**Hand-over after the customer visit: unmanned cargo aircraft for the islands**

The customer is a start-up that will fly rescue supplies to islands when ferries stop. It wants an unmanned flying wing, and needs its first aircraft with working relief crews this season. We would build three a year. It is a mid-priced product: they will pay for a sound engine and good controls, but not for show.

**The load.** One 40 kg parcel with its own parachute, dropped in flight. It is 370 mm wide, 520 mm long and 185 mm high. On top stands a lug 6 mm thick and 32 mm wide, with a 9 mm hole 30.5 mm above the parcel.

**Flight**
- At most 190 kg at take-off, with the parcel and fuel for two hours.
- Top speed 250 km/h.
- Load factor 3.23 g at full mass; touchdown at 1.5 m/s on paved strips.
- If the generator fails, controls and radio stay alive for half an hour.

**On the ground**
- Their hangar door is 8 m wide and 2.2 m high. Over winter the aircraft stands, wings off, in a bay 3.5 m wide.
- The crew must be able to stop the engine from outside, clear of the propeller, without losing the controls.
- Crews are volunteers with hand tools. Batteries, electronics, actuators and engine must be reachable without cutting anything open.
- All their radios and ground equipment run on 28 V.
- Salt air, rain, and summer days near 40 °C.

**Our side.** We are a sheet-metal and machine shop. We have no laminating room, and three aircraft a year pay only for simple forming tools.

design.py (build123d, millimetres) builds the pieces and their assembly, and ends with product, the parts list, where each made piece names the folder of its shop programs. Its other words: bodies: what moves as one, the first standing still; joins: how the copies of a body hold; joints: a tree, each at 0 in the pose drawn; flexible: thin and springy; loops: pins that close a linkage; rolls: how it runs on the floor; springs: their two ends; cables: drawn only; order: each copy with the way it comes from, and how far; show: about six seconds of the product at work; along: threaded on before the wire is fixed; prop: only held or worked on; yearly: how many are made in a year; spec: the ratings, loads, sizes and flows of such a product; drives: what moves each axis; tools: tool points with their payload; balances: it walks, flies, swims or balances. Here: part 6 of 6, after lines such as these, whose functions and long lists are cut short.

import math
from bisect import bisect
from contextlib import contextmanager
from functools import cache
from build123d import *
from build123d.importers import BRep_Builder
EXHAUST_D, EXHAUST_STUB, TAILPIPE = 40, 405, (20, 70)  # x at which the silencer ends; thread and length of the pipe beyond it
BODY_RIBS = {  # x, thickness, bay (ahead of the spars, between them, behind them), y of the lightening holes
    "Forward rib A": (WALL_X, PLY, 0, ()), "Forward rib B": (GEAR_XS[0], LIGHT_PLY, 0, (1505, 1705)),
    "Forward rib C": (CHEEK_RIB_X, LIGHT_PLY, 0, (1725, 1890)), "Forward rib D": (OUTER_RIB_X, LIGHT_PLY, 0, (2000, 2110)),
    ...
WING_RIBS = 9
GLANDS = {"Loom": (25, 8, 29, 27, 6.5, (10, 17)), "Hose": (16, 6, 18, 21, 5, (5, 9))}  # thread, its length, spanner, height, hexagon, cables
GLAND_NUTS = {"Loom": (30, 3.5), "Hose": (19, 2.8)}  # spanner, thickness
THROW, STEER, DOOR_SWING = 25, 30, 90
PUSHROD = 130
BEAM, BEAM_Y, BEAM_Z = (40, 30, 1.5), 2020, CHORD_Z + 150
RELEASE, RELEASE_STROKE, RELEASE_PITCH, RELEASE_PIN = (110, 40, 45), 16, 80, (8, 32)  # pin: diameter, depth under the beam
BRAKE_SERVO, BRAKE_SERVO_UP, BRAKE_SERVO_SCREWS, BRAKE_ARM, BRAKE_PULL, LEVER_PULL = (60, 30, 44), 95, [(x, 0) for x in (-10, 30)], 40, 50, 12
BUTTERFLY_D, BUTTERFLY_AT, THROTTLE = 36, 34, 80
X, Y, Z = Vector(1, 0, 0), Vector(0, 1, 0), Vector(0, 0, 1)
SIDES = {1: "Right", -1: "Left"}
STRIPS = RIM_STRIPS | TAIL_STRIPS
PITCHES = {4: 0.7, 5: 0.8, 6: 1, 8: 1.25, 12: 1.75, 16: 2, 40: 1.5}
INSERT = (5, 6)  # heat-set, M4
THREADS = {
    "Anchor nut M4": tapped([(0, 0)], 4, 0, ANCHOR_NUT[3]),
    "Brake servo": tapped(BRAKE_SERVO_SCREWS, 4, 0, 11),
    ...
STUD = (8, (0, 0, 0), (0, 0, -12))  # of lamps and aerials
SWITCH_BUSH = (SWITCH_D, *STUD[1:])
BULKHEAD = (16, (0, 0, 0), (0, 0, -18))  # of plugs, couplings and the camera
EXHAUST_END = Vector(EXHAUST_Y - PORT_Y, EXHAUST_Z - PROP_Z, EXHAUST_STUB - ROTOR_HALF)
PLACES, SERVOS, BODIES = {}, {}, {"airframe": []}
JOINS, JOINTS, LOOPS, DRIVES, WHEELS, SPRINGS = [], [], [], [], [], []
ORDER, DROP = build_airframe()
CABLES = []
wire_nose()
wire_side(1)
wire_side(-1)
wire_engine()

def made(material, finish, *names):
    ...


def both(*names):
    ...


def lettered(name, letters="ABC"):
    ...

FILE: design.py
def bought(what, material, **parts):
    """A unit; each part as finish and grams."""
    found = {}
    for key, (finish, grams) in parts.items():
        name = key.replace("_", " ")
        found[name] = {"bought": what, "material": material, "finish": finish, "grams": grams}
        threads = [(False, *thread) for thread in THREADS.get(name, [])] + [(True, *thread) for thread in STUDS.get(name, [])]
        if threads:
            found[name]["threads"] = [{"male": male, "d": d, "pitch": PITCHES[d], "from": list(a), "to": list(b)} for male, d, a, b in threads]
    return found


def gland(name, grams, nut_grams):
    d, thread, *_, (thin, thick) = GLANDS[name]
    unit = {"bought": f"firewall gland M{d} x 1.5 with lock nut and silicone insert, for {thin} to {thick} mm", "material": "brass", "finish": "nickel-plated"}
    parts = {f"{name} gland": (grams, True, -thread), f"{name} gland nut": (nut_grams, False, GLAND_NUTS[name][1])}
    return {part: {**unit, "grams": mass, "threads": [{"male": male, "d": d, "pitch": 1.5, "from": [0, 0, 0], "to": [0, 0, end]}]} for part, (mass, male, end) in parts.items()}


STUDS = {
    **dict.fromkeys(("Lamp", "Whip", "Aerial", "Backup aerial"), [STUD]), **dict.fromkeys(("Stop switch", "Master switch"), [SWITCH_BUSH]),
    **dict.fromkeys(("Root plug", "Fuel coupling", "Camera", "Ground socket"), [BULKHEAD]), "Silencer": [(EXHAUST_D, EXHAUST_END, EXHAUST_END - Z * TAILPIPE[0])],
}
NORMS = {"Cap screw": "ISO4762", "Button screw": "ISO7380", "Set screw": "ISO4026", "Tapping screw": "TAPPING", "Lock nut": "ISO10511", "Thin nut": "ISO4035", "Clinch nut": "CLINCH", "Washer": "ISO7089"}
# Before assembly bare plywood and spruce are sealed with epoxy varnish and bare aluminium is primed, with glue faces and fits masked; neither coat is drawn
GREY, BLACK, BARE = "#8e979c paint", "#1b1c1e paint", "aluminium"
SHEET_ALLOY, ALLOY, HARD_ALLOY = "aluminium 5052-H32", "aluminium 6061-T6", "aluminium 7075-T6"
CASE = "#2a2c30 plastic"
BRAKES_ON = {f"{side} brake{part}": pull for side in ("right", "left") for part, pull in (("", BRAKE_PULL), (" lever", LEVER_PULL))}
ALL_OPEN = {"right door": DOOR_SWING, "left door": DOOR_SWING}


def surfaces(pitch, roll, yaw):
    return {"right elevon": pitch + roll, "left elevon": pitch - roll, "right ruddervator": yaw, "left ruddervator": -yaw}


product = {
    "name": "Blended-wing-body cargo aircraft",
    "yearly": 3,
    "pieces": {
        **made(SHEET_ALLOY, GREY, "Upper nose skin", "Lower nose skin", "Upper body skin", "Lower body skin", "Middle hatch", "Cowl"),
        **made(SHEET_ALLOY, GREY, *both("nose hatch", "door", "wing upper skin", "wing lower skin", "winglet inner skin", "winglet outer skin")),
        **made(SHEET_ALLOY, GREY, *both("elevon upper skin", "elevon lower skin", "ruddervator inner skin", "ruddervator outer skin")),
        **made(SHEET_ALLOY, "#3c4044 paint", *STRIPS, *both("nose rim")),
        **made(SHEET_ALLOY, BARE, "Stud doubler", "Switch doubler", "Socket doubler"),
        **made("PA12", GREY, "Side lid", "Chin lid", "Scoop", "Lamp hood", "Spinner", *both("root lid", "wing lid", "winglet lid")),
        **made("PA12", "#1b1c1e plastic", "Side lid frame", "Chin lid frame", "Nose vent", "Tip fitting", "Probe socket", *both("cowl block", "root lid frame", "wing lid frame", "winglet lid frame")),
        **made("plywood", "birch", *BODY_RIBS, "Bay wall", "Body end rib", "Seam frame", "Keel", "Nose frame", "Battery frame", *both("tray", "engine wall"), *lettered("Stringer", "AB"), "Sway brace"),
        **made("plywood", "birch", "Root rib", "Tip rib", *(f"{kind} rib {n}" for kind in ("Nose", "Box") for n in range(2, WING_RIBS))),
        **made("plywood", "birch", "Winglet root rib", *lettered("Winglet rib"), *lettered("Elevon rib"), *lettered("Ruddervator rib")),
        **made("plywood", "birch", "Hump frame", *(name for name in PLACES if " former " in name)),
        **made("spruce", "spruce", *lettered("Wing stringer", "AB"), "Elevon web", "Ruddervator web"),
        **made("plywood", BLACK, "Tail plate", "Notch plate"),
        **made(ALLOY, BARE, "Front spar", "Rear spar", *both("front wing spar", "rear wing spar"), "Cleat", "Release beam"),
        **made(ALLOY, BARE, "Front doubler", *both("rear doubler"), "Door tube", "Header bracket", "Camera seat"),
        **made(ALLOY, BARE, "Elevon servo plate", "Ruddervator servo plate", "Steering plate", "Elevon bracket B", "Ruddervator bracket B", *lettered("Door bracket", "AB"), *lettered("Gooseneck", "AB")),
        **made(ALLOY, GREY, *lettered("Elevon bracket", "AC"), *lettered("Ruddervator bracket", "AC"), "Elevon horn", "Ruddervator horn"),
        **made(ALLOY, BARE, "Bearing plate", "Bearing spacer", "Fork spacer", "Keel spacer"),
        **made(ALLOY, BLACK, "Gear block", "Fork crown"),
        **made(HARD_ALLOY, BARE, "Right-hand clevis", "Left-hand clevis", "Tongue", "Servo arm", "Steering horn", "Crush plate", "Nose axle"),
        **made(HARD_ALLOY, BARE, "Spar cap", "Winglet front spar", "Winglet rear spar", "Elevon hinge rod", "Ruddervator hinge rod"),
        **made(HARD_ALLOY, BLACK, "Main leg", "Saddle", "Fork cheek", "Brake plate"),
        **made(HARD_ALLOY, "black anodised aluminium", "Nose strut"),
        **made("stainless steel 304", "stainless steel", "Firewall", "Heat shield", *lettered("Firewall strip", "AB"), *lettered("Firewall post", "AB")),
        **made("stainless steel 420", "stainless steel", "Brake disc"),
        **made("stainless steel 303", "stainless steel", "Door pin"),
        **made("alloy steel 42CrMo4", "blackened steel", "Main axle"),
        **made("stainless steel 304", "stainless steel", "Brake spring"),
        **made("structural steel S355", BLACK, "Cross tube", "Mount rail", "Mount plate"),
        **made("mild steel S235", BLACK, "Trim weight"),
        **made("FR4", "green plastic", "Power board"),
        **{name: {"bought": name.replace(kind, norm)} for name in PLACES for kind, norm in NORMS.items() if name.startswith(kind)},
        "Pushrod": {"bought": f"ROD M5x{PUSHROD}"},
        "Insert M4": {"bought": f"INSERT M4x{INSERT[1]}"},
        "Bearing outer ring": {"bought": "BEARING 6004"},
        "Bearing inner ring": {"bought": "BEARING 6004"},
        **bought("self-locking anchor nut M4 for bonding", "stainless steel 304", Anchor_nut_M4=("stainless steel", 2.5)),
        "Belly grommet": {"bought": "rubber grommet for an 8 mm hole, 8 x 5, 1 mm panel", "material": "rubber", "finish": "black rubber", "flexible": True},
        **bought("glass-fibre tape 36 mm, laid wet in epoxy", "glass fibre", **{f"{side}_{name}_tape": ("#c9cfb4 plastic", grams) for side in SIDES.values() for name, grams in (("body", 68), ("wing", 60), ("winglet", 32))}),
        "Brace pad": {"bought": "cellular rubber strip 10 x 10, 40 long", "material": "rubber", "finish": "black rubber", "grams": 1, "flexible": True},
        **gland("Loom", 72.9, 6.6),
        **gland("Hose", 25.6, 2),
        **bought("round spacer M4 x 8, bore 4.3, outside 8, nylon", "PA6", Board_spacer=("white plastic", 0.3)),
        **bought("round spacer M4 x 6, bore 4.3, outside 8, stainless", "stainless steel 304", Shield_spacer=("stainless steel", 1.7)),
        **bought("flanged plain bush 5 x 7 x 5, flange 11, plastic", "filled pa6 with solid lubricant", Hinge_bush=("dark grey plastic", 0.22)),
        **bought("flanged plain bush 30 x 34 x 20, flange 42, plastic", "filled pa6 with solid lubricant", Strut_bush=("dark grey plastic", 7)),
        **bought("female rod end M5, right-hand, bore 5, 5.3 kN", "zinc steel", Rod_end=("zinc steel", 12.2), Rod_end_ball=("chrome", 3.8)),
        **bought("sealed brushless servo actuator 28 V 90 W, 20 N m, CAN", "aluminium", Servo_case=(CASE, 1000), Servo_output=("steel", 20)),
        **bought("sealed servo 28 V 20 W, 5 N m, CAN, with arm", "aluminium", Brake_servo=(CASE, 170), Brake_servo_arm=(BLACK, 12)),
        **bought("mechanical disc brake caliper with lever and return spring", "aluminium", Caliper=(BARE, 210), Brake_lever=(BLACK, 25)),
        **bought("aircraft wheel 5 inch for a brake disc, with tyre 320 x 110", "aluminium", Main_wheel_rim=(BARE, 800)),
        **bought("aircraft wheel 5 inch for a brake disc, with tyre 320 x 110", "rubber", Main_tyre=("black rubber", 1500)),
        **bought("aircraft nose wheel 5 inch, with tyre 280 x 100", "aluminium", Nose_wheel_rim=(BARE, 650)),
        **bought("aircraft nose wheel 5 inch, with tyre 280 x 100", "rubber", Nose_tyre=("black rubber", 1100)),
        **bought("splined gas-oil nose shock strut, 40 mm stroke, 500 to 1200 N", "aluminium", Shock_cylinder=(BLACK, 300), Shock_piston=("chrome", 260)),
        **bought("water-cooled rotary engine, a Wankel motor of 40 kW with 2:1 reduction and 1 kW starter-generator", "aluminium", Engine=(BARE, 22500), Engine_shaft=("steel", 1500)),
        **bought("throttle body 36 mm with injector, air filter and servo 28 V 8 W", "aluminium", Throttle_body=(CASE, 520), Butterfly=("brass", 20)),
        **bought("exhaust silencer for a 40 kW rotary engine", "stainless steel 304", Silencer=("stainless steel", 1700)),
        **bought("exhaust tailpipe 40 x 70, to screw on", "stainless steel 304", Tailpipe=("stainless steel", 110)),
        **bought("water radiator 170 x 250 x 44", "aluminium", Radiator=(BLACK, 950)),
        **bought("centre-bonded silicone engine mount 40 x 30, M8", "silicone", Isolator=("black rubber", 95)),
        **bought("rebound rubber 36 x 12 x 12 for an engine mount", "silicone", Rebound_rubber=("black rubber", 13)),
        **bought("snubbing washer 36 x 8.4 x 2.5", "zinc steel", Snubbing_washer=("zinc steel", 19)),
        **bought("three-blade pusher propeller 1170 x 1400 mm, six M8 on 75", "beech", Propeller=("#e4dfc0 paint", 1750)),
        **bought("aluminium fuel tank 15 litres with roll-over vent and level sender", "aluminium", Fuel_tank=(BARE, 1200)),
        **bought("dry-break refuelling coupling, bulkhead M16", "aluminium", Fuel_coupling=(BARE, 35)),
        **bought("bulkhead power socket M16, 2 poles, 25 A, with sealing cap and a 20 A fuse in its lead", "brass", Ground_socket=("nickel", 45)),
        **bought("cargo release actuator 28 V 15 W, 2 kN, with sliding pin", "aluminium", Release=(CASE, 420), Release_pin=("steel", 15)),
        "Parcel": {"bought": "airdrop parcel with parachute, 40 kg", "material": "fabric", "finish": "#e0661c paint", "grams": 40000, "prop": True},
        **bought("lithium battery pack 25.9 V 10 Ah with charge limiter, protection board and thermistor", "PC", Battery=("#24407a plastic", 1650)),
        **bought("command radio 28 V 10 W", "aluminium", Radio=(CASE, 180)),
        **bought("transponder 28 V 8 W", "aluminium", Transponder=(CASE, 150)),
        **bought("autopilot with inertial unit and compass 28 V 6 W", "aluminium", Autopilot=("#a82420 paint", 210)),
        **bought("satellite receiver 28 V 1 W", "aluminium", Satellite_receiver=(CASE, 60)),
        **bought("backup receiver 28 V 1 W", "ABS", Backup_receiver=(CASE, 30)),
        **bought("air data unit 28 V 1 W", "aluminium", Air_data_unit=(CASE, 45)),
        **bought("engine controller with ignition coils 28 V 40 W", "aluminium", Engine_controller=(CASE, 520)),
        **bought("starter-generator controller 28 V 1000 W", "aluminium", Regulator=(BARE, 380)),
        **bought("contactor 28 V 100 A, with a 40 A fuse for each pack", "PA6", Contactor=(CASE, 190)),
        **bought("fuel pump with filter and pressure regulator 28 V 40 W, 3 bar", "aluminium", Fuel_pump=(BARE, 420)),
        **bought("oil tank 0.5 litres", "aluminium", Oil_tank=(BARE, 160)),
        **bought("water pump 28 V 50 W", "aluminium", Water_pump=(CASE, 480)),
        **bought("coolant header tank 0.3 litres", "aluminium", Header_tank=(BARE, 130)),
        **bought("LED landing lamp 28 V 10 W", "aluminium", Lamp=("white plastic", 130)),
        **bought("whip aerial 170 mm", "rubber", Whip=("black rubber", 35)),
        **bought("locking toggle switch, one pole, 28 V 5 A, M12 bush", "brass", Stop_switch=("nickel", 40)),
        **bought("locking toggle switch, two poles, 28 V 50 A, M12 bush", "brass", Master_switch=("nickel", 45)),
        **bought("helical satellite aerial", "ABS", Aerial=("#1b1c1e plastic", 30)),
        **bought("stub aerial 2.4 GHz", "ABS", Backup_aerial=("#1b1c1e plastic", 25)),
        **bought("camera ball 28 V 15 W, with M16 stud", "aluminium", Camera=(BLACK, 900)),
        **bought("pitot-static probe 12 x 650", "aluminium", Probe=(BLACK, 85), Probe_tip=("#f0f0ec paint", 20)),
        **bought("circular bulkhead connector M16, 8 poles, 12 A, with keyed plug", "brass", Root_plug=("nickel", 60)),
    },
    "bodies": BODIES,
    # Every rib is also bonded to the spars that it meets, with a fillet; only the bonds that carry the main loads are listed
    # Screws in tapped holes are set with thread locker, and those of propeller and wings are wire-locked as well; neither is drawn
    "joins": JOINS,
    "joints": JOINTS,
    "loops": LOOPS,
    "springs": SPRINGS,
    "drives": DRIVES,  # a surface, a door or the steering is listed with its servo, which turns it one to one through arm and pushrod
    "tools": [{"on": "Release-1", "at": [0, BEAM_Y, BEAM_Z - BEAM[1] / 2 - RELEASE_PIN[1]], "payload_kg": 40}],
    "balances": True,
    "rolls": {"along": [0, -1, 0], "wheels": WHEELS},
    # One rail, 28 V, 20 A in flight and 31 A with every servo at its peak: the starter-generator through its controller ("Regulator"), backed by two packs of 10 Ah.
    # Each pack runs through one pole of the master switch, and from there to the power board (20 A fuse) and to the contactor (40 A fuse).
    # The ground socket joins the switched side of the first pole, with a 20 A fuse at that end of its lead, so its contacts are dead while the switch is off.
    # The contactor joins the controller to both packs, so the starting current passes neither the board nor its fuses. Each branch has its fuse on the board.
    # Wing looms, 10 A each: through the root plugs to elevon and ruddervator servo (3.2 A peak each; driver and angle sensor inside, no brake).
    # Steering and the two door servos, 5 A each; brake servos and release, 2 A each; lamps 2 A; radios 2 A; avionics 2 A. Each servo's cable carries a CAN pair to its header on the board, as the autopilot's does.
    # The bus runs at 250 kbit/s and has 120 ohms at each end of the headers' row. The autopilot feeds and reads air data unit, receivers, camera and fuel senders, and commands radios, engine controller and starter.
    # Ignition, 7.5 A, through the board's relay: engine controller, and from it plugs, speed pickup, throttle servo, fuel pump and water pump.
    # The stop switch under the nose holds that relay and the contactor in: opened, it stops engine, pumps and starter, while the controls stay powered; the master switch then cuts those, unless ground power is plugged in.
    # Each tank is filled from below, through its coupling in the cargo bay, and vents under the belly.
    # Fuel, oil, coolant and pitot hoses are listed among the cables; their clips, and the ties that hold each loom to the frame every 200 mm, are not drawn
    "cables": CABLES,
    "order": ORDER,
    "show": [
        {"light": True, "seconds": 0.3},
        {"move": {"propeller": 720, "throttle": 30, "steering": 20, **surfaces(0, THROW, THROW)}, "seconds": 1, "steady": True},
        {"move": {"propeller": 1440, "steering": -20, **surfaces(0, -THROW, -THROW)}, "seconds": 1, "steady": True},
        {"move": {"propeller": 2520, "throttle": THROTTLE, "steering": 0, "roll": 900, **surfaces(15, 0, 0)}, "seconds": 1.4, "steady": True},
        {"move": {"propeller": 3240, "throttle": 20, **BRAKES_ON, **surfaces(0, 0, 0), **ALL_OPEN}, "seconds": 1.1, "steady": True},
        {"move": {"propeller": 3480, "release": RELEASE_STROKE}, "seconds": 0.4, "steady": True},
        {"move": {"propeller": 3960, "parcel": DROP}, "seconds": 0.8, "steady": True},
    ],
    "spec": {
        "grams": 128000,  # dry: 190 kg at take-off less 40 kg of load and an estimated 22 kg of fuel
        "size": [7150, None, None],  # over the winglets; the ruddervators' linkages stand 41 mm outside each
        "loads": [  # 3.23 g on the parcel; a landing at 1.5 m/s; a wing's lift at 3.23 g; a winglet's side load, full elevon and full ruddervator at 250 km/h
            {"on": "Release-1", "newtons": 1270, "way": [0, 0, -1]},
            {"on": "Main axle-1", "newtons": 2000, "way": [0, 0, 1]},
            {"on": "Nose axle-1", "newtons": 1200, "way": [0, 0, 1]},
            {"on": "Right front wing spar-1", "newtons": 1270, "way": [0, 0, 1]},
            {"on": "Winglet front spar-1", "newtons": 600, "way": [1, 0, 0]},
            {"joint": "right elevon", "newton_metres": 15},
            {"joint": "right ruddervator", "newton_metres": 10},
        ],
        "volts": 28,
    },
}
